Hand-over after the visit to a builder of engraving and milling machines

They buy bare frames and finish them under their own control. They want a gantry CNC milling machine frame with guides, feed mechanisms and lubrication fitted, ready for their three motors, spindle and cabinet. About 150 a year.

**Work.** Table 500 x 400 mm, travel 460 x 400 x 230 mm, 150 kg on the table. Most jobs are mould blocks and parts in a vice, up to 200 mm high across the full table; thin plate comes up now and then. Side load at the spindle clamp is 800 N. Rapids are 8 m/min across and fore-and-aft, 4 m/min upright.

**What it must take.**
- A round spindle, 80 mm in diameter, up to 15 kg.
- Servos of 750 W and 2.4 N m: 70 mm pilot, four M5 on a 90 mm circle, shaft 35 or 40 mm long.
- T-slot bolts for 14 mm slots to DIN 650.
- A chip pan 250 mm high, standing on the floor. Chips and coolant should reach it by themselves.

**Room.** It ships on an 1,100 x 1,100 mm pallet, at most 1,700 mm high and 850 kg. In use it may take 1,100 mm of width and 1,400 mm of depth, motors apart.

**Running.** Iron chips and coolant mist all day, so the table's guides need covering. Nobody will grease it by hand. The shop has 220 V. The upright axis must stay put while no motor is fitted. An axis that overruns must not leave its guides.

**Accuracy.** The two level axes square within 0.03 mm over 300 mm.

**Our side.** We build machine frames to order. We have no hand scrapers; our fitters align with dial gauges. The quantity won't pay for press tools or dies.

**Design reasoning**

## What the loads ask for

Three cases size the frame: 800 N sideways at the spindle clamp, 150 kg on the table, and an axis driven into its end stop. The servo fixes the thrust. At 90% efficiency a 10 mm lead gives 2π × 2.4 × 0.9 / 0.010 = 1,357 N, or about 1,350 N.

## Move the table, not the gantry

A moving gantry would save depth. But its columns would stand on carriages, so the cutting load would pass through a tall portal on small blocks. It would also carry beam and columns, about 180 kg by estimate, on every fore-and-aft move. The allowed 1,400 mm of depth has room for a moving table, so the columns are bolted to the bed. The table runs between them, a saddle crosses the beam, and a slide on the saddle carries the spindle.

The columns stand 528 mm apart for the 500 mm table. Their heads flare inward under the beam. Work as wide as the table clears the flare up to about 220 mm high, and the beam is 314 mm above the table.

## Iron castings

A welded frame would need its ribs, tray, chutes and pads cut and fitted 150 times a year. A pattern holds those shapes once, and grey iron damps cutting better than steel. Bed, columns, beam, table, saddle, slide, spindle clamp and Y motor bracket are therefore sand castings. Most moulded walls have 1° of draft, and there is stock on the faces that are milled. The bed is open below, with walls 10 to 17 mm thick and internal ribs; columns and beam are hollow, with walls of about 14 mm.

Column stiffness at the neck, with I about 22 × 10⁶ mm⁴: 800 × 446³ / (3 × 100,000 × 22 × 10⁶) = 0.011 mm for one column alone. Two share the load.

## One axis module, three lengths

Each axis has two 20 mm profile rails, four carriages and one 20 mm ball screw driven 1:1. On the slide, the lower pair of carriages is loaded most. The clamp's underside is 180 mm below the middle of carriages spaced 120 mm apart: 800 × 180 / 120 / 2 + 200 = 800 N sideways on each. The forward offset of the spindle adds about 300 N. Carriages of this size are rated well above 10 kN.

**Leads.** X and Y have 10 mm, so 8 m/min is 800 rpm. A 20 mm lead would leave 680 N, less than the cut. Z has 5 mm: 800 rpm for 4 m/min and about 2,700 N of thrust, against 800 N of cut plus about 360 N of slide and spindle. The fine lead should also hold the bare slide. Its weight turns the screw with about 0.17 N m, and nut and seals drag with about 0.2. A 10 mm lead would double the first figure and the slide would sink.

**Hand clamp on Z.** With a 15 kg spindle the slide turns the screw with about 0.29 N m, more than the drag, and a sinking slide can crush a hand. So a bought clamp with a lever grips the right Z rail at any height. It is rated at 1,200 N against the 360 N of slide and spindle. It slides onto the rail after the carriages and is screwed to an ear on the slide, whose seat is milled level with theirs. At the top stop the rail still reaches 10 mm past it, so the rails needn't be longer. The lever must be loosened before the axis is driven, since the screw's thrust would drag the clamp along the rail.

**Bearings.** A pair of angular contact bearings takes thrust at the motor end. The far bearing floats.

**Motor seats.** A cast bracket serves Y; 18 and 24 mm milled steel plates serve X and Z. The motor face stands 50 mm (X) or 45 mm (Y, Z) from the screw's end, so a 40 mm shaft leaves at least 5 mm.

## Straightness without scraping

Every rail lies against a shoulder on a machined seat, and 66 small steel wedges push the rails home. The nut housings are milled C45. A shim ground to the measured gap sits between each housing and its moving casting, so bolting up doesn't bend the screw.

Each column stands on a round dowel and a diamond pin. The beam has one dowel, in the left column. The fitter swings the beam about it, reads X against Y on a dial, then tightens eight M12 bolts. Their 13.5 mm holes give the swing.

## Stops

Polyurethane-faced buffers on the nut housings meet the screw supports before a carriage leaves its rail; the closest, on Z, stops 2.25 mm short. Stops lie 480, 410 and 250 mm apart. The Y nut hangs behind its seat on a tongue, which centres the table's stroke on the spindle.

## Chips, covers and the pallet

Chips leave the tray through two 160 x 80 mm chutes at the front. Their spouts end 298 mm above the floor.

Four-box telescopic covers in 1.5 mm stainless sheet protect the table's guides. Laser and press brake suit the quantity. Each cover must open from 199 to 611 mm, which takes it past the bed, so steel guides extend the rails by 275 mm in front and 155 mm behind. Fitted, they make the machine about 1,230 mm deep, too long for the pallet. Covers, guides and end plates therefore travel loose in the tray with a box of screws, and the customer bolts them on.

## Oil and wiring

A timed 220 V, 25 W pump with a 1 litre tank hangs on the left column. Three distributors feed 15 metered lines, one for each of twelve carriages and three nuts. The 4 mm nylon feeds cross to the moving castings in clipped rolling loops. The only wiring is the pump's lead and an earth wire.

## Assembly and service

The order is bed, Y rails, Y screw, loose covers, table, columns, beam, then X and Z. Each screw is built on the bench with its nut, housing and bearings. Table, saddle and slide each go on over two pins that carry the shim; the screws to the nut housing are tightened last. Carriage screws are reached from the open face of each casting. The frame is lifted by two 50 mm bars through the bed's sides, with table and saddle strapped.

## Check against the brief

The model still has a level tray floor and open far bearings on the screws, and it lacks the coolant flush and drip trays that are called for below.

- **Table and travel:** met, 500 x 400 mm and 460 x 400 x 230 mm inside the stops. The spindle's axis stays 20 mm inside each side edge of the table.
- **Work 200 mm high:** met, about 220 mm at full width.
- **Thin plate:** missed without help. The clamp comes down to 248 mm above the table; with the tool about 150 mm below it, plate needs a riser of 100 to 150 mm. The frame includes none, so the customer must say who is to supply it.
- **150 kg on the table:** met; with the table's own weight about 530 N per carriage when centred, and about 1,400 N on each front carriage with the load on the front edge.
- **800 N side load:** met for thrust and guides. Stiffness at the tool tip is to be tested.
- **Rapids:** met at 800 rpm on all axes; the servo gives 60 × 750 / (2π × 2.4) = about 2,980 rpm.
- **Overrun:** to be tested. The buffers meet the supports while every carriage is still on its rail, but on Z their faces may give no more than 2.25 mm under the motor's peak thrust, and on Y they must stop a loaded table. Work out their squash from the servo's peak torque and the moving mass and speed before release. If it is too much, longer buffer sleeves must use some of the room between stops and travel, 20 mm on Z and 10 mm on Y.
- **Spindle, motors, T-slots:** met, with an 80 mm bore, 70 mm pilots, four M5 on a 90 mm circle, and 14 mm slots to DIN 650.
- **Chip pan:** it fits, with 298 mm clear. Chips reaching it by themselves is missed: the tray's floor is level, so they must be raked or flushed to the chutes. Before release the floor must be given a fall that leads from every bay to the chutes, and a pumped coolant flush, since iron chips won't slide on a slight fall alone. Fall and flow have to be worked out, and the flush costs a pump. The fitted covers overhang the tray by 248 mm in front and 46 mm behind, where coolant would drip on the floor; drip trays must be added there.
- **Pallet:** met, 949 x 916 mm and 1,486 mm high.
- **Floor space:** met, 949 x about 1,230 mm with covers fitted.
- **Mass:** met, about 740 kg by adding up the pieces, against 850 kg; weigh the first frame.
- **Guides covered:** met on Y once the customer fits the covers, which draw out to 615 mm for the 611 mm needed.
- **Lubrication:** met for carriages and nuts, no hand greasing. The screws' far bearings have no oil line and are specified open; they must be changed for sealed, greased ones.
- **Squareness:** adjustable, to be tested on each frame.
- **Upright axis stays put without a motor:** met with the hand clamp tightened, 1,200 N against about 360 N. With the clamp loose it is missed once a 15 kg spindle is fitted, about 0.29 N m against 0.2, and to be tested for the bare slide, where the estimated drag leaves a small margin. So the clamp is tightened before the motor comes off, and for transport, when the slide is also run down on its buffer. In use the Z motor needs a brake, which the customer must be asked to order.

Two gaps remain with the customer: the table passes the columns with 14 mm to spare, and at the top of its stroke the slide's ear comes within 9 mm of the Z motor plate. Both gaps and the screws need guards, and the customer has yet to agree to fit them.

design.py (build123d, millimetres) builds the pieces and their assembly, and ends with product, the parts list, where each made piece names the folder of its shop programs. Its other words: bodies: what moves as one, the first standing still; joins: how the copies of a body hold; joints: a tree, each at 0 in the pose drawn; flexible: thin and springy; stops: copies that meet at the end of a range; couples: gears, screws, belts and cables; cables: drawn only; order: each copy with the way it comes from, and how far; show: about six seconds of the product at work; carries: the load of its use; yearly: how many are made in a year; spec: the ratings, loads, sizes and flows of such a product; tools: tool points with their payload; unit: two parts of one bought reducer or screw. Part 1 of 4:

FILE: design.py
"""Fixed-gantry CNC engraving and milling frame: 500 x 400 table, 460 x 400 x 230 of travel within stops at 480 x 410 x 250.

It is sold bare, with guides, ball screws and oiling; the buyer adds motors, Z brake, spindle, control, chip pan
and the guards that keep hands from the screws and from the gaps between table and columns and under the Z motor plate.
The clamp comes down to 248 over the table, which suits mould blocks and work in a vice; plate goes on a riser of 100 to 150.
The frame is lifted by two 50 mm bars through the holes in the bed's sides, with table and saddle strapped.
"""

from dataclasses import dataclass
from functools import cache
from math import cos, radians, sin, tan

from build123d import *


# ---------------------------------------------------------------- foundry and fasteners
DRAFT = 1  # on moulded walls
BLEND = 3
STOCK = 4  # on cast faces that are milled
PITCH = {3: 0.5, 4: 0.7, 5: 0.8, 6: 1, 8: 1.25, 12: 1.75, 16: 2}
TAP_DRILL = {3: 2.5, 4: 3.3, 5: 4.2, 6: 5, 8: 6.8, 12: 10.2, 16: 14}
CLEARANCE = {3: 3.4, 4: 4.5, 5: 5.5, 6: 6.6, 8: 9, 12: 13.5}
COUNTERBORE = {3: 6.5, 5: 10, 6: 11, 8: 15}
CAP_HEAD = {3: (5.5, 2.5), 4: (7, 3), 5: (8.5, 4), 6: (10, 5), 8: (13, 6), 12: (18, 10)}  # ISO 4762: head, key
LEAD_IN, DRILL_POINT = 0.5, 118
BIG_DOWEL, SMALL_DOWEL, HOUSING_PIN = (10, 30), (6, 20), (4, 12)  # ISO 2338
DIAMOND_LAND, DIAMOND_W, DIAMOND_PRESS = 0.3, 0.8, 0.002  # shares of the pin's diameter; its shank is ground to p6
DIAMOND_PLAY = 0.03  # its head is ground to e7
WASHER_D, WASHER_BORE, WASHER_T = 20, 12.2, 2  # ISO 10673, captive on the M12 bolts
CLAMPING_HOLE = 6.6  # holds a casting down while it is milled

# ---------------------------------------------------------------- guides: HGR20 rail, HGH20CA carriage
RAIL_W, RAIL_H, RAIL_PITCH, RAIL_SCREW_SEAT = 20, 17.5, 60, 9
RAIL_CHAMFER = 0.6
GUIDE_H, GUIDE_PLAY = 30, 0.04
CARRIAGE_L, CARRIAGE_BODY_L, CARRIAGE_W, CARRIAGE_UNDER = 77.5, 50.5, 44, 4.6
CARRIAGE_HOLES, CARRIAGE_THREAD, CARRIAGE_PORT = (36, 32), 6, 6
RAIL_CLAMP_L, RAIL_CLAMP_W, RAIL_CLAMP_PITCH = 24, 60, 15  # as high as a carriage
SHOULDER_H = 3.5
WEDGE_L, WEDGE_W, WEDGE_TOP, WEDGE_HOLE = 20, 18, 3.5, 8
WEDGE_UNDER, WEDGE_SEAT, WEDGE_ANGLE, GROOVE_DEPTH, GROOVE_RELIEF = 6.5, -2, 30, 8, 0.5

# ---------------------------------------------------------------- ball screws: 20 mm, DIN 69051 nut, BK15 and BF15 supports
SCREW_D, BALL_D, JOURNAL_D, JOURNAL_L, JOURNAL_THREAD, INPUT_D, INPUT_L = 20, 3.2, 15, 40, 12, 12, 15
KEYWAY_L, KEYWAY_W, KEYWAY_DEPTH = 12, 4, 2.5  # DIN 6885, for the buyer's coupling
NUT_D, NUT_FLANGE_D, NUT_FLANGE_T, NUT_FLATS, NUT_PCD = 36, 58, 10, 44, 47
NUT_L = {5: 51, 10: 57}  # by the lead
HOUSING_L, HOUSING_W, HOUSING_UP, HOUSING_DOWN, HOUSING_CORNER = 60, 62, 33.5, 24, 6
HOUSING_HOLES, HOUSING_COUNTERBORE = (34, 44), 12
HOUSING_ROUND = 2
Y_HOUSING, Y_HOUSING_BAR, TONGUE_T = (6, 56), 60, 10  # it hangs behind its seat, so that the table's stroke is centred on the spindle
PIN_PLAY_IN_SHIM, PIN_PLAY_IN_CASTING = 0.2, 1  # the pins only lead the casting on; the nut finds its own line
SHIM_T = 1.5  # ground to fit, so that the nut runs in line with the supports
LONG_BUFFER_L, SHORT_BUFFER_L, SHORT_BUFFER_D, BUFFER_BORE, BUFFER_FLANGE_T, BUFFER_HOLES = 40, 25, 44, 22, 3, 52
BUFFER_PAD_T = 8  # under a servo's peak thrust it may give no more than the 2.25 by which a carriage stops short of its rail's end; to be tested
SUPPORT_W, SUPPORT_H, SUPPORT_AXIS, SUPPORT_CROWN, SUPPORT_EAR, SUPPORT_HOLES, SUPPORT_SEAT = 70, 48, 28, 40, 38, 54, 31.5
SUPPORT_FACE_HOLES = (0, -18)  # from the axis, for mounting on a wall; they stay empty
FIXED_L, FIXED_HOLES, CAP_T, CAP_HOLES, FLOATING_L = 27, 15, 6, 30, 20
BEARING_D, BEARING_W, COLLAR_D, COLLAR_L, SEAL_D, SEAL_W = 32, 9, 20, 6, 26, 3
LOCK_NUT_AF, LOCK_NUT_D, LOCK_NUT_T, LOCK_SCREW_AT, CIRCLIP_T, CIRCLIP_GROOVE, TAIL_L = 22, 25, 8, 5, 1, 14.3, 13
SCREW_SHOULDER = 1  # behind the cap's face
BEARINGS_AT = SCREW_SHOULDER + COLLAR_L
LOCK_NUT_AT = BEARINGS_AT + 2 * BEARING_W + COLLAR_L
INPUT_AT = SCREW_SHOULDER + JOURNAL_L
X_PLATE_T, Z_PLATE_T = 18, 24
MOTOR_PILOT, MOTOR_PCD = 70, 90  # seat of an 80-frame, 750 W servo motor, whose 35 or 40 mm shaft ends 5 or more short of the screw

# ---------------------------------------------------------------- bed
BED_X, BED_FRONT, BED_REAR = 437, -413, 333
BED_WALL = 12
RIM_X, RIM_FRONT, RIM_REAR, RIM_UNDER, RIM_TOP, RIM_T, TRAY_FLOOR = 450, -570, 346, 425, 475, 15, 450
TROUGH_UNDER, CHUTE_X, CHUTE_Y = 325, (216, 376), (-540, -460)
SPOUT_UNDER, SPOUT_WALL = 298, 22
TROUGH_WINDOW, TROUGH_WINDOW_X = 80, (-265, 0, 265)  # they carry the overhang's core
ARCH_H, ARCH_SLOPE, FOOT_X, FOOT_L, SOLE_T = 76, 38, 291, 172, 24
POCKET_Y, POCKET_W, POCKET_TOP, POCKET_BACK = (-330, 250), 82, 100, 362
LEVELLER_X, LEVELLER_D, LEVELLER_H, LEVELLER_RECESS, LEVELLER_BOSS_D = 390, 60, 62, 12, 36
LEVELLER_NUT_AF, LEVELLER_NUT_T = 24, 8  # ISO 4035
LEVELLER_HEX_AF, LEVELLER_HEX_H = 10, 8  # it passes through thread and nut
FRONT_HOLE_D, FRONT_HOLE_X, FRONT_HOLE_Z = 100, 310, 197
LIFT_HOLE_D, LIFT_HOLE_Y, LIFT_HOLE_Z = 55, (-285, 205), 347
WEB_X, WEB_Y, WEB_UNDER, WEB_WINDOW = 110, (-165, 85), 240, 100
RIB_X, RIB_HOLES_X, RIB_HOLES_Z = (104.5, 160.5), 137, (497, 526)
RIB_HOLLOW_TOP = 500
PEDESTAL_X, PEDESTAL_FRONT, GUTTER_W, GUTTER_DEPTH = 54, -491, 18, 30
CROSS_RIB_TOP = 503
CROSS_RIB_Y, CROSS_RIB_GAP = -345, 90  # the bay under the screw drains to the rear through the gap
BRACKET_SEAT, BRACKET_FRONT, BRACKET_REAR = 490, 150, 200
BRACKET_X, BRACKET_TOP, BRACKET_T, BRACKET_BASE, BRACKET_RIB = 63, 588, 18, 16, 12
BRACKET_SCREW_X, BRACKET_DOWEL_X, BRACKET_ROW, BRACKET_SCREW_SEAT = 36, 16, 165, 13

# ---------------------------------------------------------------- columns and beam
COLUMN_X, COLUMN_W, COLUMN_SEAT, COLUMN_H = 396, 132, 516, 446
COLUMN_WALL, BEAM_WALL = 14, 14
FLANGE_FRONT, FLANGE_REAR, FLANGE_T = -50, 252, 33
SHIN_Y, SHIN_TOP, NECK_Y, NECK_FOOT, COLUMN_REAR = -15, 117, 25, 290, 218
HEAD_W, HEAD_T, HEAD_NOSE, GUSSET_FOOT, GUSSET_T = 214, 25, 30, 342, 16
FOOT_BOLT_Y, FOOT_BOLT_IN = (-33, 235), (24, 108)
HEAD_BOLTS, BEAM_BOLTS = [(77, 178), (165, 178)], [(98, 42), (185, 42)]  # from below and from above: y, and in from the outer face
HEAD_MID, HEAD_DOWEL_IN, HEAD_HOLE_IN, HEAD_HOLE_D = 121, 42, 90, 54
HAND_HOLE = (250, 390, 36, 96)  # in the rear wall
BEAM_Z, BEAM_HALF_L, BEAM_HALF_H, BEAM_DEPTH = 1079, 424, 113, 217.5
BEAM_END_SEAT = 427
BEAM_PAD_STOCK, BEAM_BOSS_D, BEAM_BOSS_H, BOLT_WAY_D = 6, 32, 36, 22
RECESS_DEPTH, RECESS_MOUTH, RECESS_FLOOR = 52.5, 57, 45
BEAM_PADS = ((250, 408), (-350, -272))
BEAM_HOLE_D, BEAM_HOLE_AT = 36, (172, -21)
BEAM_WEBS, BEAM_WINDOWS, BEAM_WINDOW = (-255, -75, 75, 255), (-340, -150, 0, 150, 340), (104, 110)
X_PLATE_Y, X_PLATE_H, X_PLATE_SCREWS = (-18, 172), 146, [(75, -54), (75, 54), (132, 0)]
X_PLATE_DOWELS = [(104, -36), (104, 36)]

# ---------------------------------------------------------------- table, saddle, slide and spindle clamp
TABLE_W, TABLE_L, TABLE_TOP, TABLE_RELIEF, TABLE_SKIRT, RELIEF_X = 500, 400, 76, 28, 16, 156
T_SLOT_PITCH, T_SLOT_W, T_SLOT_HEAD, T_SLOT_HEAD_H, T_SLOT_DEPTH = 90, 14, 25, 11, 25  # DIN 650, 14 mm
TABLE_CORNER, TABLE_CHAMFER, TABLE_SIDE_STOCK = 3, 1, 5
COVER_HOLE_PITCH, COVER_HOLE_Z = 134, 45
TABLE_DRAIN_X, TABLE_POCKET_X, TABLE_POCKET_TOP = 210, (186, 234), 36
SADDLE_DEPTH, WING_T, WING_X, WING_H = 77.5, 22.5, 166, 108
BODY_X, BODY_TOP, BODY_BACK, CHANNEL_X, CHANNEL_DEPTH = 99, 383, 64, 45, 45
BAND_X, BAND_AT, BAND_H, CROWN_H, WING_RIB_T = 106, 149, 14, 22, 14
WING_RELIEF = 2.5
WEB_HOLES = [(a, c) for a in (-52, 190) for c in (-32, 32)]  # the oil lines to Z pass through the last two
Z_PLATE_X, Z_PLATE_FRONT, Z_PLATE_BACK = 85, 45, 70
Z_PLATE_SCREWS, Z_PLATE_DOWELS = [(c, u) for c in (-68, 68) for u in (-28, -50)], [(-22, -55), (22, -55)]
SLIDE_X, SLIDE_FOOT, SLIDE_TOP, SLIDE_T, SLIDE_RIB_X, SLIDE_RIB_H, SLIDE_RELIEF = 105.5, -180, 98, 30, 86, 60, 3
WINDOW_X, WINDOW_AT = 30, (17, 58)
SLIDE_EAR_TOP, SLIDE_EAR_T, SLIDE_EAR_W, RAIL_CLAMP_AT = 127, 18, 44, 112  # over the right rail, for the hand clamp
SPINDLE_D, SPINDLE_OUT, CLAMP_H, CLAMP_RING = 80, 62, 75, 55  # for an 80 mm spindle motor
CLAMP_FLANGE_X, CLAMP_FLANGE_T, CLAMP_X, CLAMP_FACE = 84, 16, 65, 88
SLIT_W = 4  # the jacking hole's drill and tap end in the slit, so that the screw bears on a whole face
CLAMP_SCREW_X, CLAMP_SCREW_Z, CLAMP_SCREW_SEAT = 74, (11, 64), 13
PINCH_X, PINCH_Z, PINCH_SUNK = 55, (14, 61), 7
JACKING_Z = 38  # a pinch screw is moved here to spread the slit while the spindle goes in

# ---------------------------------------------------------------- way covers and their guides, as laid in the tray for shipping
SHEET_T, COVER_BEND_R, COVER_W, COVER_H, COVER_STEP = 1.5, 5, 385, 72, 4.25
COVER_SPANS = ((2, 182), (13, 185), (26, 188), (39, 195))
HOOK_W, HOOK_R, HOOK_L, HOOK_PLAY = 220, 1.5, 6, 0.25  # a box's hem is caught by the last one's wiper strip; they draw out 420 in all
STRIP_L, STRIP_W, STRIP_T = 350, 10, 2
LIP_L, LIP_T, LIP_PRESS = 2.5, 0.8, 0.3
TAB_FOOT, TAB_HOLE_Z = 35, 43
EDGE_ROOT, EDGE_RELIEF = 2 * SHEET_T, 1
COVER_FLANGE_T, COVER_FLANGE_W, COVER_FLANGE_H, COVER_ARCH_W, COVER_ARCH_H = 2, 393, 86, 345, 40
MOTOR_ARCH_W, MOTOR_ARCH_H = 200, 54  # the rear cover's flange passes over the motor bracket
SLIDER_L, SLIDER_H, SLIDER_T, SLIDER_HOLES, SLIDER_HOLE_Z, SLIDER_UP = 45, 30, 8, 28, 45, 5
SLIDER_CHAMFER = 2
COVERS_AT = ((-422, -273), (168, -262))
BAR_W, BAR_H, BAR_ARM, BAR_HEAD = 30, 60, 24, 40
FRONT_BAR_L, REAR_BAR_L, BAR_FOOT_H, BAR_FOOT_T = 275, 155, 75, 18
BARS_AT, BAR_FRONT = (-76, 71), -548
REAR_BARS_AT, REAR_BAR_FRONT = (-15, 85), -70  # on their sides between the ribs
END_PLATE_W, END_PLATE_Z, END_PLATE_AT = 350, (-26, 52), 104  # one lies under each cover
SCREW_BOX, SCREW_BOX_AT = (50, 130, 18), 160  # under the left cover

# ---------------------------------------------------------------- oiling
TUBE_D, OUTLET_PITCH, MANIFOLD_END, MANIFOLD_AXIS, MANIFOLD_EAR_AT, MANIFOLD_EAR_T = 4, 16, 18, 7, -7, 8
OUTLET_COUNT = {"Y": 5, "X": 6, "Z": 4}  # one for each carriage and nut; the Z nut is fed from the saddle
OUTLET_AT, METER_L, FITTING_L, PORT_DEPTH = -13, 24, 20, 6
ELBOW_OUT, ELBOW_ARM, TEE_UP, TEE_ARM = 7, 15, 6, 16
TABLE_MANIFOLD, SLIDE_MANIFOLD = (-72, -135), 92
SADDLE_MANIFOLD = 240
PUMP_Y, PUMP_Z, PUMP_L, PUMP_W, PUMP_LID, PUMP_HEAD_L, PUMP_HEAD_H, TANK_H = 124, 832, 124, 100, 8, 92, 63, 96
PUMP_EARS, PUMP_EAR_Z, PUMP_BRACKET_T, PUMP_OUTLET, TUBE_BEND = 142, 18, 3, (-40, 26), 13
PUMP_TOP = PUMP_LID + PUMP_HEAD_H
CLIP_W, CLIP_T, CLIP_ARM = 9, 0.8, 8.5
Z_LOOP_Y = 40  # where the oil lines roll in the saddle's channel, beside the screw
CLIP_AXIS = CLIP_T + TUBE_D / 2
BUSH_L, BUSH_GRIP, BUSH_FLANGE_D, BUSH_FLANGE_T = 12, 0.5, 10, 1.5
EARTH_Y, EARTH_Z, EARTH_WASHER_T, TAG_T, TAG_L, TAG_BARREL = 205, 800, 0.7, 0.8, 16, 4.6


@dataclass(frozen=True)
class Way:
    """One axis. In its plane, x runs along the rails toward the motor seat and z rises from the rail seats."""

    name: str
    plane: Plane
    rail_y: float  # half the distance between the rails
    rail_ends: tuple
    rail_holes: tuple
    wedges: tuple
    wedge_side: int  # 1: outside the rails, -1: between them
    carriage_x: float  # half the distance between the carriages
    screw_z: float
    lead: float
    fixed: float  # inner faces of the two supports
    floating: float
    nut_x: float  # the middle of the nut housing's seat, from the middle of the carriages
    here: float  # where the middle of the carriages stands
    housing: tuple = (-HOUSING_L / 2, HOUSING_L / 2)  # its back and its flange face, from the middle of its seat

    @property
    def deck(self):
        """The plane of the carriages' tops."""
        return Location(self.plane) * Pos(self.here, 0, GUIDE_H)

    @property
    def travel(self):
        back, face = (self.here + self.nut_x + end for end in self.housing)
        return [self.floating + SHORT_BUFFER_L - back, self.fixed - NUT_FLANGE_T - LONG_BUFFER_L - face]

    @property
    def outlets(self):
        """Where the metering units stand along its oil manifold."""
        count = OUTLET_COUNT[self.name]
        return [OUTLET_PITCH * (k - (count - 1) / 2) for k in range(count)]

    @property
    def manifold_end(self):
        return self.outlets[-1] + MANIFOLD_END

    @property
    def manifold_ears(self):
        return [s * (self.outlets[-1] + MANIFOLD_END / 2) for s in SIDES]

    def across(self, side, out):
        """The y of a line that lies so far from a rail's middle toward its wedges."""
        return side * (self.rail_y + self.wedge_side * out)


def row(first, count):
    return tuple(first + RAIL_PITCH * k for k in range(count))


SIDES = (-1, 1)
Y_SEAT, SADDLE_SHIFT = 542, 9
Y = Way("Y", Plane((0, 0, Y_SEAT), (0, 1, 0), (0, 0, 1)), 143, (-543, 237), row(-513, 13), row(-525, 13), -1, 84, 0, 10, 99, -436, 0, -275, Y_HOUSING)
X = Way("X", Plane((0, RAIL_H, BEAM_Z), (-1, 0, 0), (0, -1, 0)), 78, (-410, 410), row(-390, 14), row(-360, 13), 1, 128, -5, 10, 339, -276, 19, SADDLE_SHIFT)
Z = Way("Z", Plane((-SADDLE_SHIFT, RAIL_H - GUIDE_H - SADDLE_DEPTH, BEAM_Z), (0, 0, 1), (0, -1, 0)), 80, (-104, 381), (-84, *row(-54, 8)), row(-24, 7), -1, 60, -5, 5, 306, -79, -21, 126)
WAYS = (Y, X, Z)

# ================================================================ features
EAST, WEST, NORTH, SOUTH, UP, DOWN = (Vector(v) for v in ((1, 0, 0), (-1, 0, 0), (0, 1, 0), (0, -1, 0), (0, 0, 1), (0, 0, -1)))
ON_FLOOR, HANGING = (Align.CENTER, Align.CENTER, Align.MIN), (Align.CENTER, Align.CENTER, Align.MAX)


@dataclass(frozen=True)
class Seat:
    """A milled rectangle between two corners, which looks along up; wall points to its shoulder."""

    name: str
    up: Vector
    a: tuple
    b: tuple
    wall: Vector = None
    stock: float = STOCK


@dataclass(frozen=True)
class Holes:
    """Like holes whose mouths look along up. kind: drill, sunk (ends in the drill's point), flat (a counterbore), ream or tap."""

    name: str
    kind: str
    d: float
    depth: float
    up: Vector
    spots: list
    run_out: float = 3  # pitches of drilled hole beyond a thread

    @property
    def drilled(self):
        """Diameter and full depth of the drilled hole."""
        if self.kind == "tap":
            return TAP_DRILL[self.d], self.depth + self.run_out * PITCH[self.d]
        return (self.d - 0.2, self.depth + 1.5) if self.kind == "ream" else (self.d, self.depth)


def corners(size_x, size_y):
    return [(a * size_x / 2, c * size_y / 2) for a, c in ((-1, -1), (1, -1), (1, 1), (-1, 1))]


def span(a, b):
    return min(a, b), max(a, b)


def block(x0, x1, y0, y1, z0, z1, mode=Mode.ADD):
    with Locations(((x0 + x1) / 2, (y0 + y1) / 2, (z0 + z1) / 2)):
        Box(abs(x1 - x0), abs(y1 - y0), abs(z1 - z0), mode=mode)


def pad(x0, x1, y0, y1, z0, z1, r=4, draft=DRAFT, mode=Mode.ADD):
    """A rounded rectangle at z0 that is drawn up or down to z1, narrowing by the draft."""
    with BuildSketch(Plane(((x0 + x1) / 2, (y0 + y1) / 2, z0), EAST, UP if z1 > z0 else DOWN)) as outline:
        RectangleRounded(abs(x1 - x0), abs(y1 - y0), r)
    extrude(outline.sketch, abs(z1 - z0), taper=draft, mode=mode)


def prism(plane, points, start, end, r=0, draft=0, mode=Mode.ADD):
    with BuildSketch(plane.offset(start)) as outline:
        if sum(p[0] * q[1] - p[1] * q[0] for p, q in zip(points, points[1:] + points[:1])) < 0:
            points = points[::-1]
        Polygon(*points, align=None)
        if r:
            fillet(outline.vertices(), r)
    extrude(outline.sketch, end - start, taper=draft, mode=mode)


def rod(at, way, d, length, mode=Mode.ADD):
    with Locations(Plane(at, z_dir=way)):
        Cylinder(d / 2, length, align=ON_FLOOR, mode=mode)


def hexagon(at, way, flats, length, mode=Mode.ADD):
    with BuildSketch(Plane(at, z_dir=way)) as outline:
        RegularPolygon(flats / 2, 6, major_radius=False)
    extrude(outline.sketch, length, mode=mode)


def turned(points, mode=Mode.ADD):
    """A body of revolution about z through (radius, z)."""
    with BuildSketch(Plane.XZ) as outline:
        Polygon(*points, align=None)
    revolve(outline.sketch, Axis.Z, mode=mode)


def bore(at, way, d, length, mode=Mode.SUBTRACT):
    """A through bore with a lead-in at both mouths."""
    rod(at, way, d, length, mode)
    with Locations(Plane(at, z_dir=way), Plane(Vector(at) + way * length, z_dir=-way)):
        Cone(d / 2 + LEAD_IN, d / 2, LEAD_IN, align=ON_FLOOR, mode=mode)


def room(x0, x1, y0, y1, z0, z1, r=10, floor=False):
    """A cored box, rounded at its corners and its roof, and at its floor if it has one."""
    with BuildPart() as box:
        pad(x0, x1, y0, y1, z0, z1, r, 0)
        fillet(level(box.edges(), z1) + (level(box.edges(), z0) if floor else []), r / 2)
    add(box.part)


def mill(*seats):
    for seat in seats:
        a, b = Vector(seat.a), Vector(seat.b) + seat.up * (seat.stock + 5)
        block(a.X, b.X, a.Y, b.Y, a.Z, b.Z, Mode.SUBTRACT)


def drill(*sets):
    cuts = []
    for holes in sets:
        with BuildPart(mode=Mode.PRIVATE) as hole:
            rod((0, 0, 1), DOWN, holes.d, holes.depth + 1)
            rod((0, 0, 1), DOWN, holes.drilled[0], holes.drilled[1] + 1)
            if holes.kind == "sunk":
                with Locations((0, 0, -holes.depth)):
                    Cone(0, holes.d / 2, holes.d / 2 / tan(radians(DRILL_POINT / 2)), align=HANGING)
        cuts += [Location(Plane(spot, z_dir=holes.up)) * hole.part for spot in holes.spots]
    add(cuts, mode=Mode.SUBTRACT)


def level(edges, z):
    return [e for e in edges if abs(e.bounding_box().min.Z - z) < 0.01 and abs(e.bounding_box().max.Z - z) < 0.01]


def blend(casting, r=BLEND, at=None):
    """Rounds the inside corners of a casting, or those that lie at one height."""
    part, beside, inside = casting.part, {}, []
    for face in part.faces():
        for edge in face.edges():
            beside.setdefault(edge, []).append(face)
    for edge in part.edges() if at is None else level(part.edges(), at):
        middle = edge.position_at(0.5)
        a, b = beside[edge][0].normal_at(middle), beside[edge][-1].normal_at(middle)
        if a.get_angle(b) > 20 and part.is_inside(middle + (a - b).normalized() * 0.3):
            inside.append(edge)
    fillet(inside, r)


# ================================================================ the guideway and the deck that all three axes share
def ledge_seats(way, plane=Plane.XY):
    x0, x1 = way.rail_ends[0] - 20, way.rail_ends[1] + 20
    return [Seat("rail ledge", UP, plane.from_local_coords((x0, way.across(s, -24), SHOULDER_H)), plane.from_local_coords((x1, way.across(s, 42), SHOULDER_H))) for s in SIDES]


def rail_seats(way, plane=Plane.XY):
    x0, x1 = way.rail_ends[0] - 20, way.rail_ends[1] + 20
    return [
        Seat("rail seat", UP, plane.from_local_coords((x0, way.across(s, -RAIL_W / 2), 0)), plane.from_local_coords((x1, way.across(s, RAIL_W / 2 + 2), 0)), plane.y_dir * (-s * way.wedge_side), SHOULDER_H)
        for s in SIDES
    ]


def wedge_flank(z):
    """How far the sloping wall of a wedge groove lies from the rail's middle."""
    return RAIL_W / 2 + WEDGE_W + z * tan(radians(WEDGE_ANGLE))


def rail_spots(way):
    return [(x, s * way.rail_y) for s in SIDES for x in way.rail_holes[::-s]]


def wedge_spots(way):
    return [(x, way.across(s, RAIL_W / 2 + WEDGE_HOLE)) for s in SIDES for x in way.wedges[::-s]]


def support_spots(way):
    return [(way.fixed + CAP_T + FIXED_L / 2 + x, y) for x, y in corners(FIXED_HOLES, SUPPORT_HOLES)] + [(way.floating - FLOATING_L / 2, s * SUPPORT_HOLES / 2) for s in SIDES]


def guideway_holes(way, plane=Plane.XY):
    def spots(pattern, z):
        return [plane.from_local_coords((x, y, z)) for x, y in pattern]

    return [
        Holes("rail screws", "tap", 5, 13, UP, spots(rail_spots(way), 0)),
        Holes("wedge screws", "tap", 5, 11.5, UP, spots(wedge_spots(way), -GROOVE_DEPTH)),
        Holes("support screws", "tap", 6, 15.5, UP, spots(support_spots(way), way.screw_z - SUPPORT_AXIS)),
    ]


def guideway(way, plane=Plane.XY):
    """Two rail seats, each between a shoulder and a groove for the wedges, and their tapped holes."""
    mill(*ledge_seats(way, plane), *rail_seats(way, plane))
    inner = RAIL_W / 2 - GROOVE_RELIEF
    section = [(inner, -GROOVE_DEPTH), (wedge_flank(-GROOVE_DEPTH), -GROOVE_DEPTH), (wedge_flank(SHOULDER_H + 1), SHOULDER_H + 1), (inner, SHOULDER_H + 1)]
    for s in SIDES:
        prism(Plane(plane.origin, plane.y_dir, plane.x_dir), [(way.across(s, out), z) for out, z in section], way.rail_ends[0] - 20, way.rail_ends[1] + 20, mode=Mode.SUBTRACT)
    drill(*guideway_holes(way, plane))


def carriage_spots(way):
    return corners(2 * way.carriage_x, 2 * way.rail_y)


def carriage_screw_spots(way):
    return [(x + dx, y + dy) for x, y in carriage_spots(way) for dx, dy in corners(*CARRIAGE_HOLES)]


def housing_spots(way):
    return [(way.nut_x + x, y) for x, y in corners(*HOUSING_HOLES)]


def housing_top(way):
    return way.screw_z + HOUSING_UP + SHIM_T - GUIDE_H


# How far above the carriages' tops the heads of the carriage screws and of the housing screws bear
DECK_SEATS = {"Y": (45, 47), "X": (15, 22), "Z": (15, 22)}
# The rail against whose carriages the casting has its shoulder, and on which side of them
DECK_SHOULDER = {"Y": (-1, -1), "X": (-1, -1), "Z": (1, -1)}
DECK_PAD_L, DECK_PAD_STOCK, DECK_SHOULDER_W, DECK_SHOULDER_H = 64, 7, 8, 4


def deck_pad_outlines(way):
    """Under a moving casting: (x0, x1, y0, y1, side of the shoulder or 0) for each carriage."""
    rail, side = DECK_SHOULDER[way.name]
    out = []
    for x, y in carriage_spots(way):
        wall = side if y * rail > 0 else 0
        y0, y1 = (y + s * (CARRIAGE_W / 2 + (DECK_SHOULDER_W if s == wall else 2)) for s in SIDES)
        out.append((x - DECK_PAD_L / 2, x + DECK_PAD_L / 2, y0, y1, wall))
    return out


def deck_pads(way, plane, under):
    """The cast pads for carriages and nut housing, below a face that lies so far above the carriages."""
    def cast(x0, x1, y0, y1, z):
        a, b = plane.from_local_coords((x0, y0, under)), plane.from_local_coords((x1, y1, z))
        pad(a.X, b.X, a.Y, b.Y, a.Z, b.Z, r=3)

    for x0, x1, y0, y1, _ in deck_pad_outlines(way):
        cast(x0, x1, y0, y1, -DECK_PAD_STOCK)
    cast(way.nut_x - HOUSING_L / 2, way.nut_x + HOUSING_L / 2, -HOUSING_W / 2 - 2, HOUSING_W / 2 + 2, housing_top(way) - STOCK)


def deck_seats(way, plane):
    def seat(name, x0, x1, y0, y1, z, **more):
        return Seat(name, DOWN, plane.from_local_coords((x0 - 1, y0, z)), plane.from_local_coords((x1 + 1, y1, z)), **more)

    seats = []
    for x0, x1, y0, y1, wall in deck_pad_outlines(way):
        if wall:
            seats.append(seat("shoulder top", x0, x1, y0 - 1, y1 + 1, -DECK_SHOULDER_H, stock=DECK_PAD_STOCK - DECK_SHOULDER_H))
            y0, y1 = (y0 + DECK_SHOULDER_W, y1 + 1) if wall < 0 else (y0 - 1, y1 - DECK_SHOULDER_W)
            seats.append(seat("carriage seat", x0, x1, y0, y1, 0, wall=plane.y_dir * wall, stock=DECK_SHOULDER_H))
        else:
            seats.append(seat("carriage seat", x0, x1, y0 - 1, y1 + 1, 0, stock=DECK_PAD_STOCK))
    return seats + [seat("housing seat", way.nut_x - HOUSING_L / 2, way.nut_x + HOUSING_L / 2, -HOUSING_W / 2 - 3, HOUSING_W / 2 + 3, housing_top(way))]


def deck_holes(way, plane, top, housing_face):
    """Counterbored holes for carriages and nut housing; top(y) and housing_face are the heights of their mouths."""
    carriage_seat, housing_seat = DECK_SEATS[way.name]
    sets = []
    for z in sorted({top(y) for _, y in carriage_screw_spots(way)}):
        spots = [plane.from_local_coords((x, y, z)) for x, y in carriage_screw_spots(way) if top(y) == z]
        sets += [Holes("carriage screws", "drill", CLEARANCE[5], z + 1, UP, spots), Holes("carriage screw heads", "flat", COUNTERBORE[5], z - carriage_seat, UP, spots)]
    spots = [plane.from_local_coords((x, y, housing_face)) for x, y in housing_spots(way)]
    return sets + [Holes("housing screws", "drill", CLEARANCE[6], housing_face + 1, UP, spots), Holes("housing screw heads", "flat", HOUSING_COUNTERBORE, housing_face - housing_seat, UP, spots)]


def deck_pin_holes(way, plane):
    spots = [plane.from_local_coords((way.nut_x, s * HOUSING_HOLES[1] / 2, housing_top(way))) for s in SIDES]
    return Holes("housing pins", "drill", HOUSING_PIN[0] + PIN_PLAY_IN_CASTING, HOUSING_PIN[1] / 2, DOWN, spots)


def clip_hole(foot):
    """The thread for a tube clip; in foot, x runs along the tube and y toward the screw."""
    return Holes("tube clip screw", "tap", 4, 8, foot.z_dir, [foot.from_local_coords((0, CLIP_ARM, 0))])


def motor_spots():
    return [(MOTOR_PCD / 2 * cos(radians(a)), MOTOR_PCD / 2 * sin(radians(a))) for a in (45, 135, 225, 315)]


# ================================================================ bed
SUPPORT_LEVEL = Y_SEAT + Y.screw_z - SUPPORT_AXIS
DECK_UNDER = TRAY_FLOOR - BED_WALL
FRONT_PEDESTAL, REAR_PEDESTAL = (PEDESTAL_FRONT, Y.floating + 6), (Y.fixed + 1, Y.fixed + CAP_T + FIXED_L + 4)
FEET_Y = ((BED_FRONT, BED_FRONT + FOOT_L), (BED_REAR - FOOT_L, BED_REAR))
FOOT_BOLTS = [(s * (COLUMN_X - inset), y) for y in FOOT_BOLT_Y for s in SIDES for inset in FOOT_BOLT_IN]
FOOT_DOWELS = [(s * (COLUMN_X - COLUMN_W / 2), y) for y in FOOT_BOLT_Y for s in SIDES]  # round in front, diamond behind
LEVELLERS = [(s * LEVELLER_X, y) for y in POCKET_Y for s in SIDES]
BED_SEATS = [
    *[Seat("column seat", UP, (s * (COLUMN_X - COLUMN_W - 3), FLANGE_FRONT - 3, COLUMN_SEAT), (s * (COLUMN_X + 3), FLANGE_REAR + 3, COLUMN_SEAT)) for s in SIDES],
    *[Seat("support seat", UP, (-PEDESTAL_X, y0, SUPPORT_LEVEL), (PEDESTAL_X, y1, SUPPORT_LEVEL)) for y0, y1 in (FRONT_PEDESTAL, REAR_PEDESTAL)],
    Seat("bracket seat", UP, (-BRACKET_X - 3, BRACKET_FRONT - 2, BRACKET_SEAT), (BRACKET_X + 3, BRACKET_REAR + 2, BRACKET_SEAT)),
]
# The cover guides are bolted to the ribs' square ends, and stand on the ledge below, which brings them level with the rails
RIB_LEDGE = Y_SEAT + RAIL_H - BAR_FOOT_H
RIB_ENDS = [Seat("rib end", NORTH * end, (s * RIB_X[0], y, RIB_LEDGE), (s * RIB_X[1], y, Y_SEAT + SHOULDER_H)) for end, y in zip(SIDES, Y.rail_ends) for s in SIDES]
BED_CLAMPING_SPOTS = [(s * (COLUMN_X - COLUMN_W / 2), y, COLUMN_SEAT) for y in (50, 130) for s in SIDES]  # under the columns, above the tray's rim
BED_CLAMPING = [Holes("clamping screw heads", "sunk", 20, 7, UP, BED_CLAMPING_SPOTS), Holes("clamping holes", "drill", CLAMPING_HOLE, 24, UP, BED_CLAMPING_SPOTS)]
CROSS_RIB_CLAMPING = Holes("clamping holes", "drill", CLAMPING_HOLE, CROSS_RIB_TOP - DECK_UNDER + 2, UP, [(s * 70, CROSS_RIB_Y, CROSS_RIB_TOP) for s in SIDES])
BED_CLIP = Plane((RIB_X[0] - 3, CROSS_RIB_Y, CROSS_RIB_TOP), NORTH, UP)
BED_BOLTS = Holes("column bolts", "tap", 12, 26, UP, [(x, y, COLUMN_SEAT) for x, y in FOOT_BOLTS])
BED_HOLES = [
    BED_BOLTS,
    Holes("column dowels", "ream", BIG_DOWEL[0], BIG_DOWEL[1] / 2, UP, [(x, y, COLUMN_SEAT) for x, y in FOOT_DOWELS]),
    Holes("bracket screws", "tap", 8, 15, UP, [(s * BRACKET_SCREW_X, BRACKET_ROW, BRACKET_SEAT) for s in SIDES]),
    Holes("bracket dowels", "ream", SMALL_DOWEL[0], SMALL_DOWEL[1] / 2, UP, [(s * BRACKET_DOWEL_X, BRACKET_ROW, BRACKET_SEAT) for s in SIDES]),
    *[Holes("cover guide screws", "tap", 8, 14, NORTH * end, [(s * RIB_HOLES_X, y, z) for s in SIDES for z in RIB_HOLES_Z]) for end, y in zip(SIDES, Y.rail_ends)],
    Holes("levelling feet", "tap", 16, SOLE_T + 4, DOWN, [(x, y, LEVELLER_RECESS) for x, y in LEVELLERS]),
    clip_hole(BED_CLIP),
]


@cache
def bed_body():
    """The bed as moulded: box, overhang with its two chip spouts, tray, rail ribs, pedestals and column pads."""
    lean = (TROUGH_UNDER + 10) * tan(radians(DRAFT))
    with BuildPart() as bed:
        pad(-BED_X, BED_X, RIM_FRONT, BED_REAR, RIM_UNDER, 0, r=8)
        prism(Plane.YZ, [(RIM_FRONT - 10, TROUGH_UNDER), (BED_FRONT, TROUGH_UNDER), (BED_FRONT + lean, -10), (RIM_FRONT - 10, -10)], -RIM_X, RIM_X, mode=Mode.SUBTRACT)
        pad(-RIM_X, RIM_X, RIM_FRONT, RIM_REAR, RIM_UNDER, RIM_TOP, r=6)
        pad(-RIM_X + RIM_T, RIM_X - RIM_T, RIM_FRONT + RIM_T, RIM_REAR - RIM_T, RIM_TOP, TRAY_FLOOR, r=10, draft=3, mode=Mode.SUBTRACT)
        fillet(level(bed.edges(), RIM_TOP), 2)
        fillet(level(bed.edges(), TRAY_FLOOR), 3)
        for s in SIDES:
            pad(s * RIB_X[0], s * RIB_X[1], Y.rail_ends[0] - STOCK, Y.rail_ends[1] + STOCK, TRAY_FLOOR, Y_SEAT + SHOULDER_H + STOCK, r=3)
            pad(s * (COLUMN_X - COLUMN_W - 2), s * (COLUMN_X + 2), FLANGE_FRONT - 2, FLANGE_REAR + 2, TRAY_FLOOR, COLUMN_SEAT + STOCK)
        for y0, y1 in (FRONT_PEDESTAL, REAR_PEDESTAL):
            pad(-PEDESTAL_X, PEDESTAL_X, y0, y1, TRAY_FLOOR, SUPPORT_LEVEL + STOCK, r=3)
        pad(-BRACKET_X - 3, BRACKET_X + 3, BRACKET_FRONT - 2, BRACKET_REAR + 2, TRAY_FLOOR, BRACKET_SEAT + STOCK)
        blend(bed, at=TRAY_FLOOR)
        blend(bed, 8, TROUGH_UNDER)
        for s in SIDES:
            pad(s * (CHUTE_X[0] - SPOUT_WALL), s * (CHUTE_X[1] + SPOUT_WALL), CHUTE_Y[0] - SPOUT_WALL, CHUTE_Y[1] + SPOUT_WALL, TROUGH_UNDER, SPOUT_UNDER, r=8)
        blend(bed, 4, TROUGH_UNDER)
        pad(-WEB_X - 4, WEB_X + 4, FRONT_PEDESTAL[0] + 4, FRONT_PEDESTAL[1] - 4, TRAY_FLOOR, CROSS_RIB_TOP)
        for s in SIDES:
            pad(s * CROSS_RIB_GAP / 2, s * (WEB_X + 4), CROSS_RIB_Y - 8, CROSS_RIB_Y + 8, TRAY_FLOOR, CROSS_RIB_TOP)
        with BuildSketch(Plane.XZ.offset(-FRONT_PEDESTAL[1] - 1)) as gutter:
            floor, mouth = SUPPORT_LEVEL - GUTTER_DEPTH, SUPPORT_LEVEL + 2 * STOCK
            Polygon((1 - GUTTER_W / 2, floor), (GUTTER_W / 2 - 1, floor), (GUTTER_W / 2 + 1, mouth), (-GUTTER_W / 2 - 1, mouth), align=None)
            fillet(gutter.vertices().group_by(Axis.Y)[0], 7)
        extrude(amount=FRONT_PEDESTAL[1] - FRONT_PEDESTAL[0] + 2, mode=Mode.SUBTRACT)
    return bed.part


@cache
def bed_cores():
    """What the cores leave open: nine ribbed cells, the arches, the round holes and the foot pockets; the hollow overhang; and the two chip chutes through it."""
    inner_x, front, rear, half = BED_X - BED_WALL - 5, BED_FRONT + BED_WALL + 4, BED_REAR - BED_WALL - 5, BED_WALL / 2
    cells_x = [(-inner_x, -WEB_X - half), (-WEB_X + half, WEB_X - half), (WEB_X + half, inner_x)]
    cells_y = [(front, WEB_Y[0] - half), (WEB_Y[0] + half, WEB_Y[1] - half), (WEB_Y[1] + half, rear)]
    window_z = (WEB_UNDER + DECK_UNDER) / 2
    with BuildPart() as inside:
        for x0, x1 in cells_x:
            for y0, y1 in cells_y:
                room(x0, x1, y0, y1, WEB_UNDER, DECK_UNDER)
        pad(-inner_x, inner_x, front, rear, WEB_UNDER, -20, r=10, draft=0)
        for x0, x1 in cells_x:
            rod(((x0 + x1) / 2, WEB_Y[0] - 30, window_z), NORTH, WEB_WINDOW, WEB_Y[1] - WEB_Y[0] + 60)
        for y0, y1 in cells_y:
            rod((-WEB_X - 30, (y0 + y1) / 2, window_z), EAST, WEB_WINDOW, 2 * WEB_X + 60)
        for s in SIDES:
            for y0, y1 in (cells_y[0], (cells_y[2][0], Y.rail_ends[1] - 15)):  # a rib's middle is solid, and feeds its crown from a riser
                room(s * (RIB_X[0] + 15), s * (RIB_X[1] - 15), y0 + 15, y1 - 15, DECK_UNDER - 20, RIB_HOLLOW_TOP, 8)
            for y0, y1 in ((FOOT_BOLT_Y[0] + 22, WEB_Y[1] - half - 4), (WEB_Y[1] + half + 4, FOOT_BOLT_Y[1] - 22)):
                room(s * (COLUMN_X - COLUMN_W + 14), s * (COLUMN_X - 14), y0, y1, DECK_UNDER - 20, COLUMN_SEAT - 22)
            for (y0, y1), y in zip(FEET_Y, POCKET_Y):
                block(s * FOOT_X, s * BED_X, y0, y1, -30, SOLE_T, Mode.SUBTRACT)
                pad(s * (POCKET_BACK - BED_WALL), s * RIM_X, y - POCKET_W / 2 - BED_WALL, y + POCKET_W / 2 + BED_WALL, 0, POCKET_TOP + BED_WALL, r=12, draft=0, mode=Mode.SUBTRACT)
                prism(Plane.YZ, [(y + dy, (SOLE_T + POCKET_TOP) / 2 + dz) for dy, dz in corners(POCKET_W, POCKET_TOP - SOLE_T)], *span(s * POCKET_BACK, s * (BED_X + 10)), r=6)
                rod((s * LEVELLER_X, y, SOLE_T), UP, LEVELLER_BOSS_D, LEVELLER_RECESS, Mode.SUBTRACT)
                rod((s * LEVELLER_X, y, LEVELLER_RECESS), DOWN, LEVELLER_D + 4, 2 * LEVELLER_RECESS)
            for y in LIFT_HOLE_Y:
                rod((s * (inner_x - 10), y, LIFT_HOLE_Z), EAST * s, LIFT_HOLE_D, 35)
            rod((s * FRONT_HOLE_X, front + 10, FRONT_HOLE_Z), SOUTH, FRONT_HOLE_D, 35)
        arch = [(-FOOT_X, -20), (-FOOT_X, 0), (ARCH_SLOPE - FOOT_X, ARCH_H), (FOOT_X - ARCH_SLOPE, ARCH_H), (FOOT_X, 0), (FOOT_X, -20)]
        prism(Plane.XZ, arch, -BED_REAR - 10, -BED_FRONT + 10)
        y0, y1 = FEET_Y[0][1], FEET_Y[1][0]
        prism(Plane.YZ, [(y0, -20), (y0, 0), (y0 + ARCH_SLOPE - 8, ARCH_H), (y1 - ARCH_SLOPE + 8, ARCH_H), (y1, 0), (y1, -20)], -BED_X - 10, BED_X + 10)
    with BuildPart() as trough:
        nose, behind_chute, (near, far) = RIM_FRONT + BED_WALL + 1, CHUTE_Y[1] + BED_WALL, (CHUTE_X[0] - BED_WALL, CHUTE_X[1] + BED_WALL)
        side = [(inner_x, BED_FRONT), (inner_x, nose), (far, nose), (far, behind_chute), (near, behind_chute), (near, nose)]
        prism(Plane.XY, side + [(-x, y) for x, y in side[::-1]], TROUGH_UNDER + BED_WALL, DECK_UNDER, r=10)
        fillet(level(trough.edges(), TROUGH_UNDER + BED_WALL) + level(trough.edges(), DECK_UNDER), 5)
        for s in SIDES:
            room(s * (RIB_X[0] + 10), s * (RIB_X[1] - 15), Y.rail_ends[0] + 35, BED_FRONT - 6, DECK_UNDER - 20, RIB_HOLLOW_TOP, 8)
        room(-WEB_X - 20, WEB_X + 20, FRONT_PEDESTAL[0] + 16, FRONT_PEDESTAL[1] - 16, DECK_UNDER - 20, SUPPORT_LEVEL - GUTTER_DEPTH - BED_WALL, 8)
        for x in TROUGH_WINDOW_X:
            rod((x, BED_FRONT - 10, (TROUGH_UNDER + BED_WALL + DECK_UNDER) / 2), NORTH, TROUGH_WINDOW, BED_WALL + 30)
    with BuildPart() as chutes:
        for s in SIDES:
            pad(s * CHUTE_X[0], s * CHUTE_X[1], *CHUTE_Y, SPOUT_UNDER - 10, TRAY_FLOOR + 10, r=5, draft=0)
    return inside.part, trough.part, chutes.part


def make_bed():
    with BuildPart() as bed:
        add(bed_body())
        add(bed_cores(), mode=Mode.SUBTRACT)
        guideway(Y, Y.plane)
        mill(*BED_SEATS, *RIB_ENDS)
        drill(*BED_CLAMPING, CROSS_RIB_CLAMPING, *BED_HOLES)
    return bed.part


# ================================================================ Y motor bracket: x across, y up from its seat, z forward from the motor's face
BRACKET_L, BRACKET_H, BRACKET_AXIS = BRACKET_REAR - BRACKET_FRONT, BRACKET_TOP - BRACKET_SEAT, Y_SEAT + Y.screw_z - BRACKET_SEAT
BRACKET_FOOT = Seat("foot", SOUTH, (-BRACKET_X - 1, 0, -STOCK), (BRACKET_X + 1, 0, BRACKET_L + 1))
BRACKET_FACE = Seat("motor face", DOWN, (-BRACKET_X - 1, -STOCK, 0), (BRACKET_X + 1, BRACKET_H + 1, 0), stock=3)
BRACKET_SPOTS = [(s * BRACKET_SCREW_X, BRACKET_BASE, BRACKET_REAR - BRACKET_ROW) for s in SIDES]
BRACKET_SCREWS = Holes("foot screws", "drill", CLEARANCE[8], BRACKET_BASE + 2, SOUTH, [(x, 0, z) for x, _, z in BRACKET_SPOTS])
BRACKET_HEADS = Holes("screw heads", "flat", COUNTERBORE[8], BRACKET_BASE - BRACKET_SCREW_SEAT, NORTH, BRACKET_SPOTS)
BRACKET_DOWELS = Holes("dowels", "ream", SMALL_DOWEL[0], BRACKET_BASE + 2, SOUTH, [(s * BRACKET_DOWEL_X, 0, BRACKET_REAR - BRACKET_ROW) for s in SIDES])
BRACKET_MOTOR = Holes("motor screws", "tap", 5, BRACKET_T + 2, DOWN, [(x, BRACKET_AXIS + y, 0) for x, y in motor_spots()])


@cache
def bracket_body():
    with BuildPart() as bracket:
        pad(-BRACKET_X, BRACKET_X, -STOCK, BRACKET_H, -3, BRACKET_L)
        inner = BRACKET_X - BRACKET_RIB
        pad(-inner, inner, BRACKET_BASE - 1, BRACKET_H + 20, BRACKET_L, BRACKET_T, r=5, mode=Mode.SUBTRACT)
        prism(Plane.YZ, [(BRACKET_BASE + 14, BRACKET_L), (BRACKET_H, BRACKET_T + 4), (BRACKET_H, BRACKET_L)], -BRACKET_X, BRACKET_X, mode=Mode.SUBTRACT)
        blend(bracket)
    return bracket.part


def make_motor_bracket():
    with BuildPart() as bracket:
        add(bracket_body())
        mill(BRACKET_FACE, BRACKET_FOOT)
        rod((0, BRACKET_AXIS, 0), UP, MOTOR_PILOT, BRACKET_T + 1, Mode.SUBTRACT)
        with Locations((0, BRACKET_AXIS, 0)):
            Cone(MOTOR_PILOT / 2 + LEAD_IN, MOTOR_PILOT / 2, LEAD_IN, align=ON_FLOOR, mode=Mode.SUBTRACT)
        drill(BRACKET_SCREWS, BRACKET_HEADS, BRACKET_DOWELS, BRACKET_MOTOR)
    return bracket.part


# ================================================================ columns: x to the rear, y up from the foot, z in from the outer face
COLUMN_FOOT = Seat("foot", SOUTH, (FLANGE_FRONT - 1, 0, -1), (FLANGE_REAR + 1, 0, COLUMN_W + 1))
COLUMN_HEAD = Seat("head", NORTH, (NECK_Y - 1, COLUMN_H, -1), (COLUMN_REAR + 1, COLUMN_H, HEAD_W + 1))
COLUMN_BOLTS = Holes("foot bolts", "drill", CLEARANCE[12], FLANGE_T + 2, SOUTH, [(y, 0, inset) for y in FOOT_BOLT_Y for inset in FOOT_BOLT_IN])
COLUMN_HOLES = [
    COLUMN_BOLTS,
    Holes("foot dowels", "ream", BIG_DOWEL[0], BIG_DOWEL[1] / 2 + 1, SOUTH, [(y, 0, COLUMN_W / 2) for y in FOOT_BOLT_Y]),
    Holes("head bolts", "drill", CLEARANCE[12], HEAD_T + 2, NORTH, [(y, COLUMN_H, inset) for y, inset in HEAD_BOLTS]),
    Holes("beam bolts", "tap", 12, HEAD_T + 4, NORTH, [(y, COLUMN_H, inset) for y, inset in BEAM_BOLTS]),
]
# Only the left column has a dowel in its head. The beam is swung about it until a dial shows X square to Y, and then bolted
PIVOT_HOLE = Holes("head dowel", "ream", BIG_DOWEL[0], BIG_DOWEL[1] / 2 + 1, NORTH, [(HEAD_MID, COLUMN_H, HEAD_DOWEL_IN)])
COLUMN_TUBE_WAYS = [(PUMP_Y + PUMP_OUTLET[0] + s * (TEE_ARM + TUBE_BEND), PUMP_Z + PUMP_TOP + TEE_UP - COLUMN_SEAT, 0) for s in SIDES]

PUMP_HOLES = [
    Holes("pump screws", "tap", 6, COLUMN_WALL + 2, DOWN, [(PUMP_Y + s * PUMP_EARS / 2, PUMP_Z + PUMP_EAR_Z - COLUMN_SEAT, 0) for s in SIDES]),
    Holes("tube ways", "drill", CLAMPING_HOLE, COLUMN_WALL + 2, DOWN, COLUMN_TUBE_WAYS),
    Holes("earth screw", "tap", 6, 12, DOWN, [(EARTH_Y, EARTH_Z - COLUMN_SEAT, 0)]),
]


@cache
def column_body():
    """The column as moulded, on its outer face: foot flange, sloping front, and a head that flares inward."""
    top = COLUMN_H + 2 * STOCK
    with BuildPart() as column:
        prism(Plane.XY, [(SHIN_Y, 10), (COLUMN_REAR, 10), (COLUMN_REAR, top), (NECK_Y, top), (NECK_Y, NECK_FOOT), (SHIN_Y, SHIN_TOP)], 0, HEAD_W, draft=DRAFT)
        flare = [(0, 0), (top, 0), (top, HEAD_W), (COLUMN_H - HEAD_NOSE, HEAD_W), (GUSSET_FOOT, COLUMN_W), (0, COLUMN_W)]
        prism(Plane.YZ, flare, FLANGE_FRONT, FLANGE_REAR, mode=Mode.INTERSECT)
        block(FLANGE_FRONT, FLANGE_REAR, COLUMN_H + STOCK, top + 1, -1, HEAD_W + 1, Mode.SUBTRACT)
        pad(FLANGE_FRONT, FLANGE_REAR, -STOCK, FLANGE_T, 0, COLUMN_W, r=2, draft=0)
        blend(column, 5)
    return column.part


@cache
def column_cores():
    wall, under = COLUMN_WALL + 2, COLUMN_H - HEAD_T
    with BuildPart() as inside:
        outline = [(SHIN_Y + wall, FLANGE_T), (COLUMN_REAR - wall, FLANGE_T), (COLUMN_REAR - wall, under), (NECK_Y + wall, under), (NECK_Y + wall, NECK_FOOT), (SHIN_Y + wall, SHIN_TOP)]
        prism(Plane.XY, outline, COLUMN_WALL, COLUMN_W - COLUMN_WALL, r=8)
        fillet(level(inside.edges(), COLUMN_WALL) + level(inside.edges(), COLUMN_W - COLUMN_WALL), 5)
        prism(Plane.ZX, [(COLUMN_W / 2 + dz, 110 + dx) for dz, dx in corners(80, 160)], -20, FLANGE_T + 10, r=12)
        rod((HEAD_MID, under - 10, HEAD_HOLE_IN - 4), NORTH, HEAD_HOLE_D, HEAD_T + 30)
        y0, y1, z0, z1 = HAND_HOLE
        prism(Plane.YZ, [(y0, z0), (y1, z0), (y1, z1), (y0, z1)], COLUMN_REAR - wall - 10, COLUMN_REAR + 10, r=25)
    with BuildPart() as bays:
        for x0, x1 in ((NECK_Y + GUSSET_T + 2, HEAD_MID - GUSSET_T / 2), (HEAD_MID + GUSSET_T / 2, COLUMN_REAR - GUSSET_T - 2)):
            pad(x0, x1, GUSSET_FOOT - 10, under, COLUMN_W, HEAD_W + 10, r=5, draft=0)
        fillet(level(bays.edges(), COLUMN_W), BLEND)
    return inside.part, bays.part


def plain_column():
    with BuildPart() as column:
        add(column_body())
        add(column_cores(), mode=Mode.SUBTRACT)
        mill(COLUMN_FOOT, COLUMN_HEAD)
        drill(*COLUMN_HOLES)
    return column.part


def make_left_column():
    with BuildPart() as column:
        add(plain_column())
        drill(PIVOT_HOLE, *PUMP_HOLES)
    return column.part


def make_right_column():
    with BuildPart() as column:
        add(plain_column())
        mirror(about=Plane.XY, mode=Mode.REPLACE)
    return column.part


# ================================================================ beam, in the plane of the X axis: x to the left, y down, z forward
BEAM_UNDER = BEAM_Z - COLUMN_SEAT - COLUMN_H
BEAM_PAD_Z = X.screw_z - SUPPORT_AXIS
BEAM_FEET = [Seat("column seat", NORTH, (s * (COLUMN_X - HEAD_W - 6), BEAM_UNDER, -BEAM_DEPTH - 1), (s * (COLUMN_X + 6), BEAM_UNDER, -2), stock=BEAM_PAD_STOCK) for s in SIDES]
BEAM_END = Seat("motor plate seat", EAST, (BEAM_END_SEAT, -X_PLATE_H / 2 - 2, -BEAM_DEPTH - 1), (BEAM_END_SEAT, X_PLATE_H / 2 + 2, SHOULDER_H + STOCK), stock=BEAM_PAD_STOCK)
BEAM_SEATS = [Seat("support seat", UP, (x0, -RECESS_FLOOR + 2, BEAM_PAD_Z), (x1, RECESS_FLOOR - 2, BEAM_PAD_Z)) for x0, x1 in BEAM_PADS]
HEAD_BOLT_SPOTS, BEAM_BOLT_SPOTS = ([(s * (COLUMN_X - inset), BEAM_UNDER, RAIL_H - y) for s in SIDES for y, inset in bolts] for bolts in (HEAD_BOLTS, BEAM_BOLTS))
PIVOT_SPOT = (COLUMN_X - HEAD_DOWEL_IN, BEAM_UNDER, RAIL_H - HEAD_MID)
BEAM_WAY_X = COLUMN_X - HEAD_HOLE_IN
BEAM_END_SPOTS = [(y, z - 127) for y, z in corners(68, 30)]
BEAM_FRONT_CLAMPING = Holes("clamping holes", "drill", CLAMPING_HOLE, BEAM_WALL + 2, UP, [(x, y, -RECESS_DEPTH) for x, y in corners(250, 56)])
BEAM_TUBE_WAYS = Holes("ways for oil tube and clamping screws", "drill", 20, 24, NORTH, [(s * BEAM_WAY_X, BEAM_UNDER, RAIL_H - HEAD_MID) for s in SIDES])
BEAM_TRAY = Holes("cable tray screws", "tap", 8, 30, SOUTH, [(s * BEAM_WAY_X, -BEAM_HALF_H, RAIL_H - HEAD_MID) for s in SIDES])
BEAM_END_WAYS = Holes("ways for the clamping screws", "drill", 18, 28, EAST, [(BEAM_END_SEAT, y, z) for y, z in BEAM_END_SPOTS])
BEAM_CHAIN = Holes("cable chain screws", "tap", 8, 24, WEST, [(-BEAM_HALF_L, y, z) for y, z in BEAM_END_SPOTS])
X_LOOP_Y, X_LOOP_AT = 39, 15  # where the oil line rolls in the recess, under the screw
BEAM_CLIP = Plane((X_LOOP_AT, X_LOOP_Y, -RECESS_DEPTH), WEST, UP)
BEAM_HOLES = [
    clip_hole(BEAM_CLIP),
    BEAM_TRAY,
    BEAM_CHAIN,
    Holes("head bolts", "tap", 12, 23, NORTH, HEAD_BOLT_SPOTS),
    Holes("beam bolts", "drill", CLEARANCE[12], BEAM_BOSS_H + 2, NORTH, BEAM_BOLT_SPOTS),
    Holes("ways for the beam bolts and their key", "drill", BOLT_WAY_D, BEAM_WALL + 2, SOUTH, [(x, -BEAM_HALF_H, z) for x, _, z in BEAM_BOLT_SPOTS]),
    Holes("head dowel", "ream", BIG_DOWEL[0], BIG_DOWEL[1] / 2, NORTH, [PIVOT_SPOT]),
    Holes("motor plate screws", "tap", 8, 27, EAST, [(BEAM_END_SEAT, down, RAIL_H - y) for y, down in X_PLATE_SCREWS]),
    Holes("motor plate dowels", "ream", SMALL_DOWEL[0], SMALL_DOWEL[1] / 2, EAST, [(BEAM_END_SEAT, down, RAIL_H - y) for y, down in X_PLATE_DOWELS]),
]


@cache
def beam_body():
    """The beam as moulded, on its back: a box with a recess for the screw and pads for supports, columns and motor plate.

    A side core forms its top and its right end, which have no draft because it stands on them to be milled.
    """
    front, slope = SHOULDER_H + STOCK, (RECESS_MOUTH - RECESS_FLOOR) / (RECESS_DEPTH + SHOULDER_H)
    with BuildPart() as beam:
        pad(-BEAM_HALF_L - 20, BEAM_HALF_L + 2, -BEAM_HALF_H - 20, BEAM_HALF_H + 3, -BEAM_DEPTH, front, r=7)
        block(-BEAM_HALF_L, BEAM_END_SEAT, -BEAM_HALF_H, BEAM_UNDER, -BEAM_DEPTH, front, Mode.INTERSECT)
        fillet([e for e in beam.edges() if abs(e.tangent_at().Z) > 0.9 and min(e.center().X, e.center().Y) < 0], 7)
        for s in SIDES:
            pad(s * (COLUMN_X - HEAD_W - 5), s * (COLUMN_X + 5), BEAM_UNDER - 20, BEAM_UNDER + BEAM_PAD_STOCK, -BEAM_DEPTH, -3, r=5)
        pad(BEAM_HALF_L - 20, BEAM_END_SEAT + BEAM_PAD_STOCK, -X_PLATE_H / 2 - 1, X_PLATE_H / 2 + 1, -BEAM_DEPTH, front, r=5)
        with BuildSketch(Plane.YZ) as recess:
            mouth = RECESS_MOUTH + 10 * slope
            Polygon((-RECESS_FLOOR, -RECESS_DEPTH), (RECESS_FLOOR, -RECESS_DEPTH), (mouth, SHOULDER_H + 10), (-mouth, SHOULDER_H + 10), align=None)
            fillet(recess.vertices().group_by(Axis.Y)[0], 3)
        extrude(amount=BEAM_HALF_L + 20, both=True, mode=Mode.SUBTRACT)
        for x0, x1 in BEAM_PADS:
            pad(x0 + 1, x1 - 1, -RECESS_FLOOR + 3, RECESS_FLOOR - 3, -RECESS_DEPTH - 1, BEAM_PAD_Z + STOCK, draft=2)
        blend(beam, 2.5)
    return beam.part
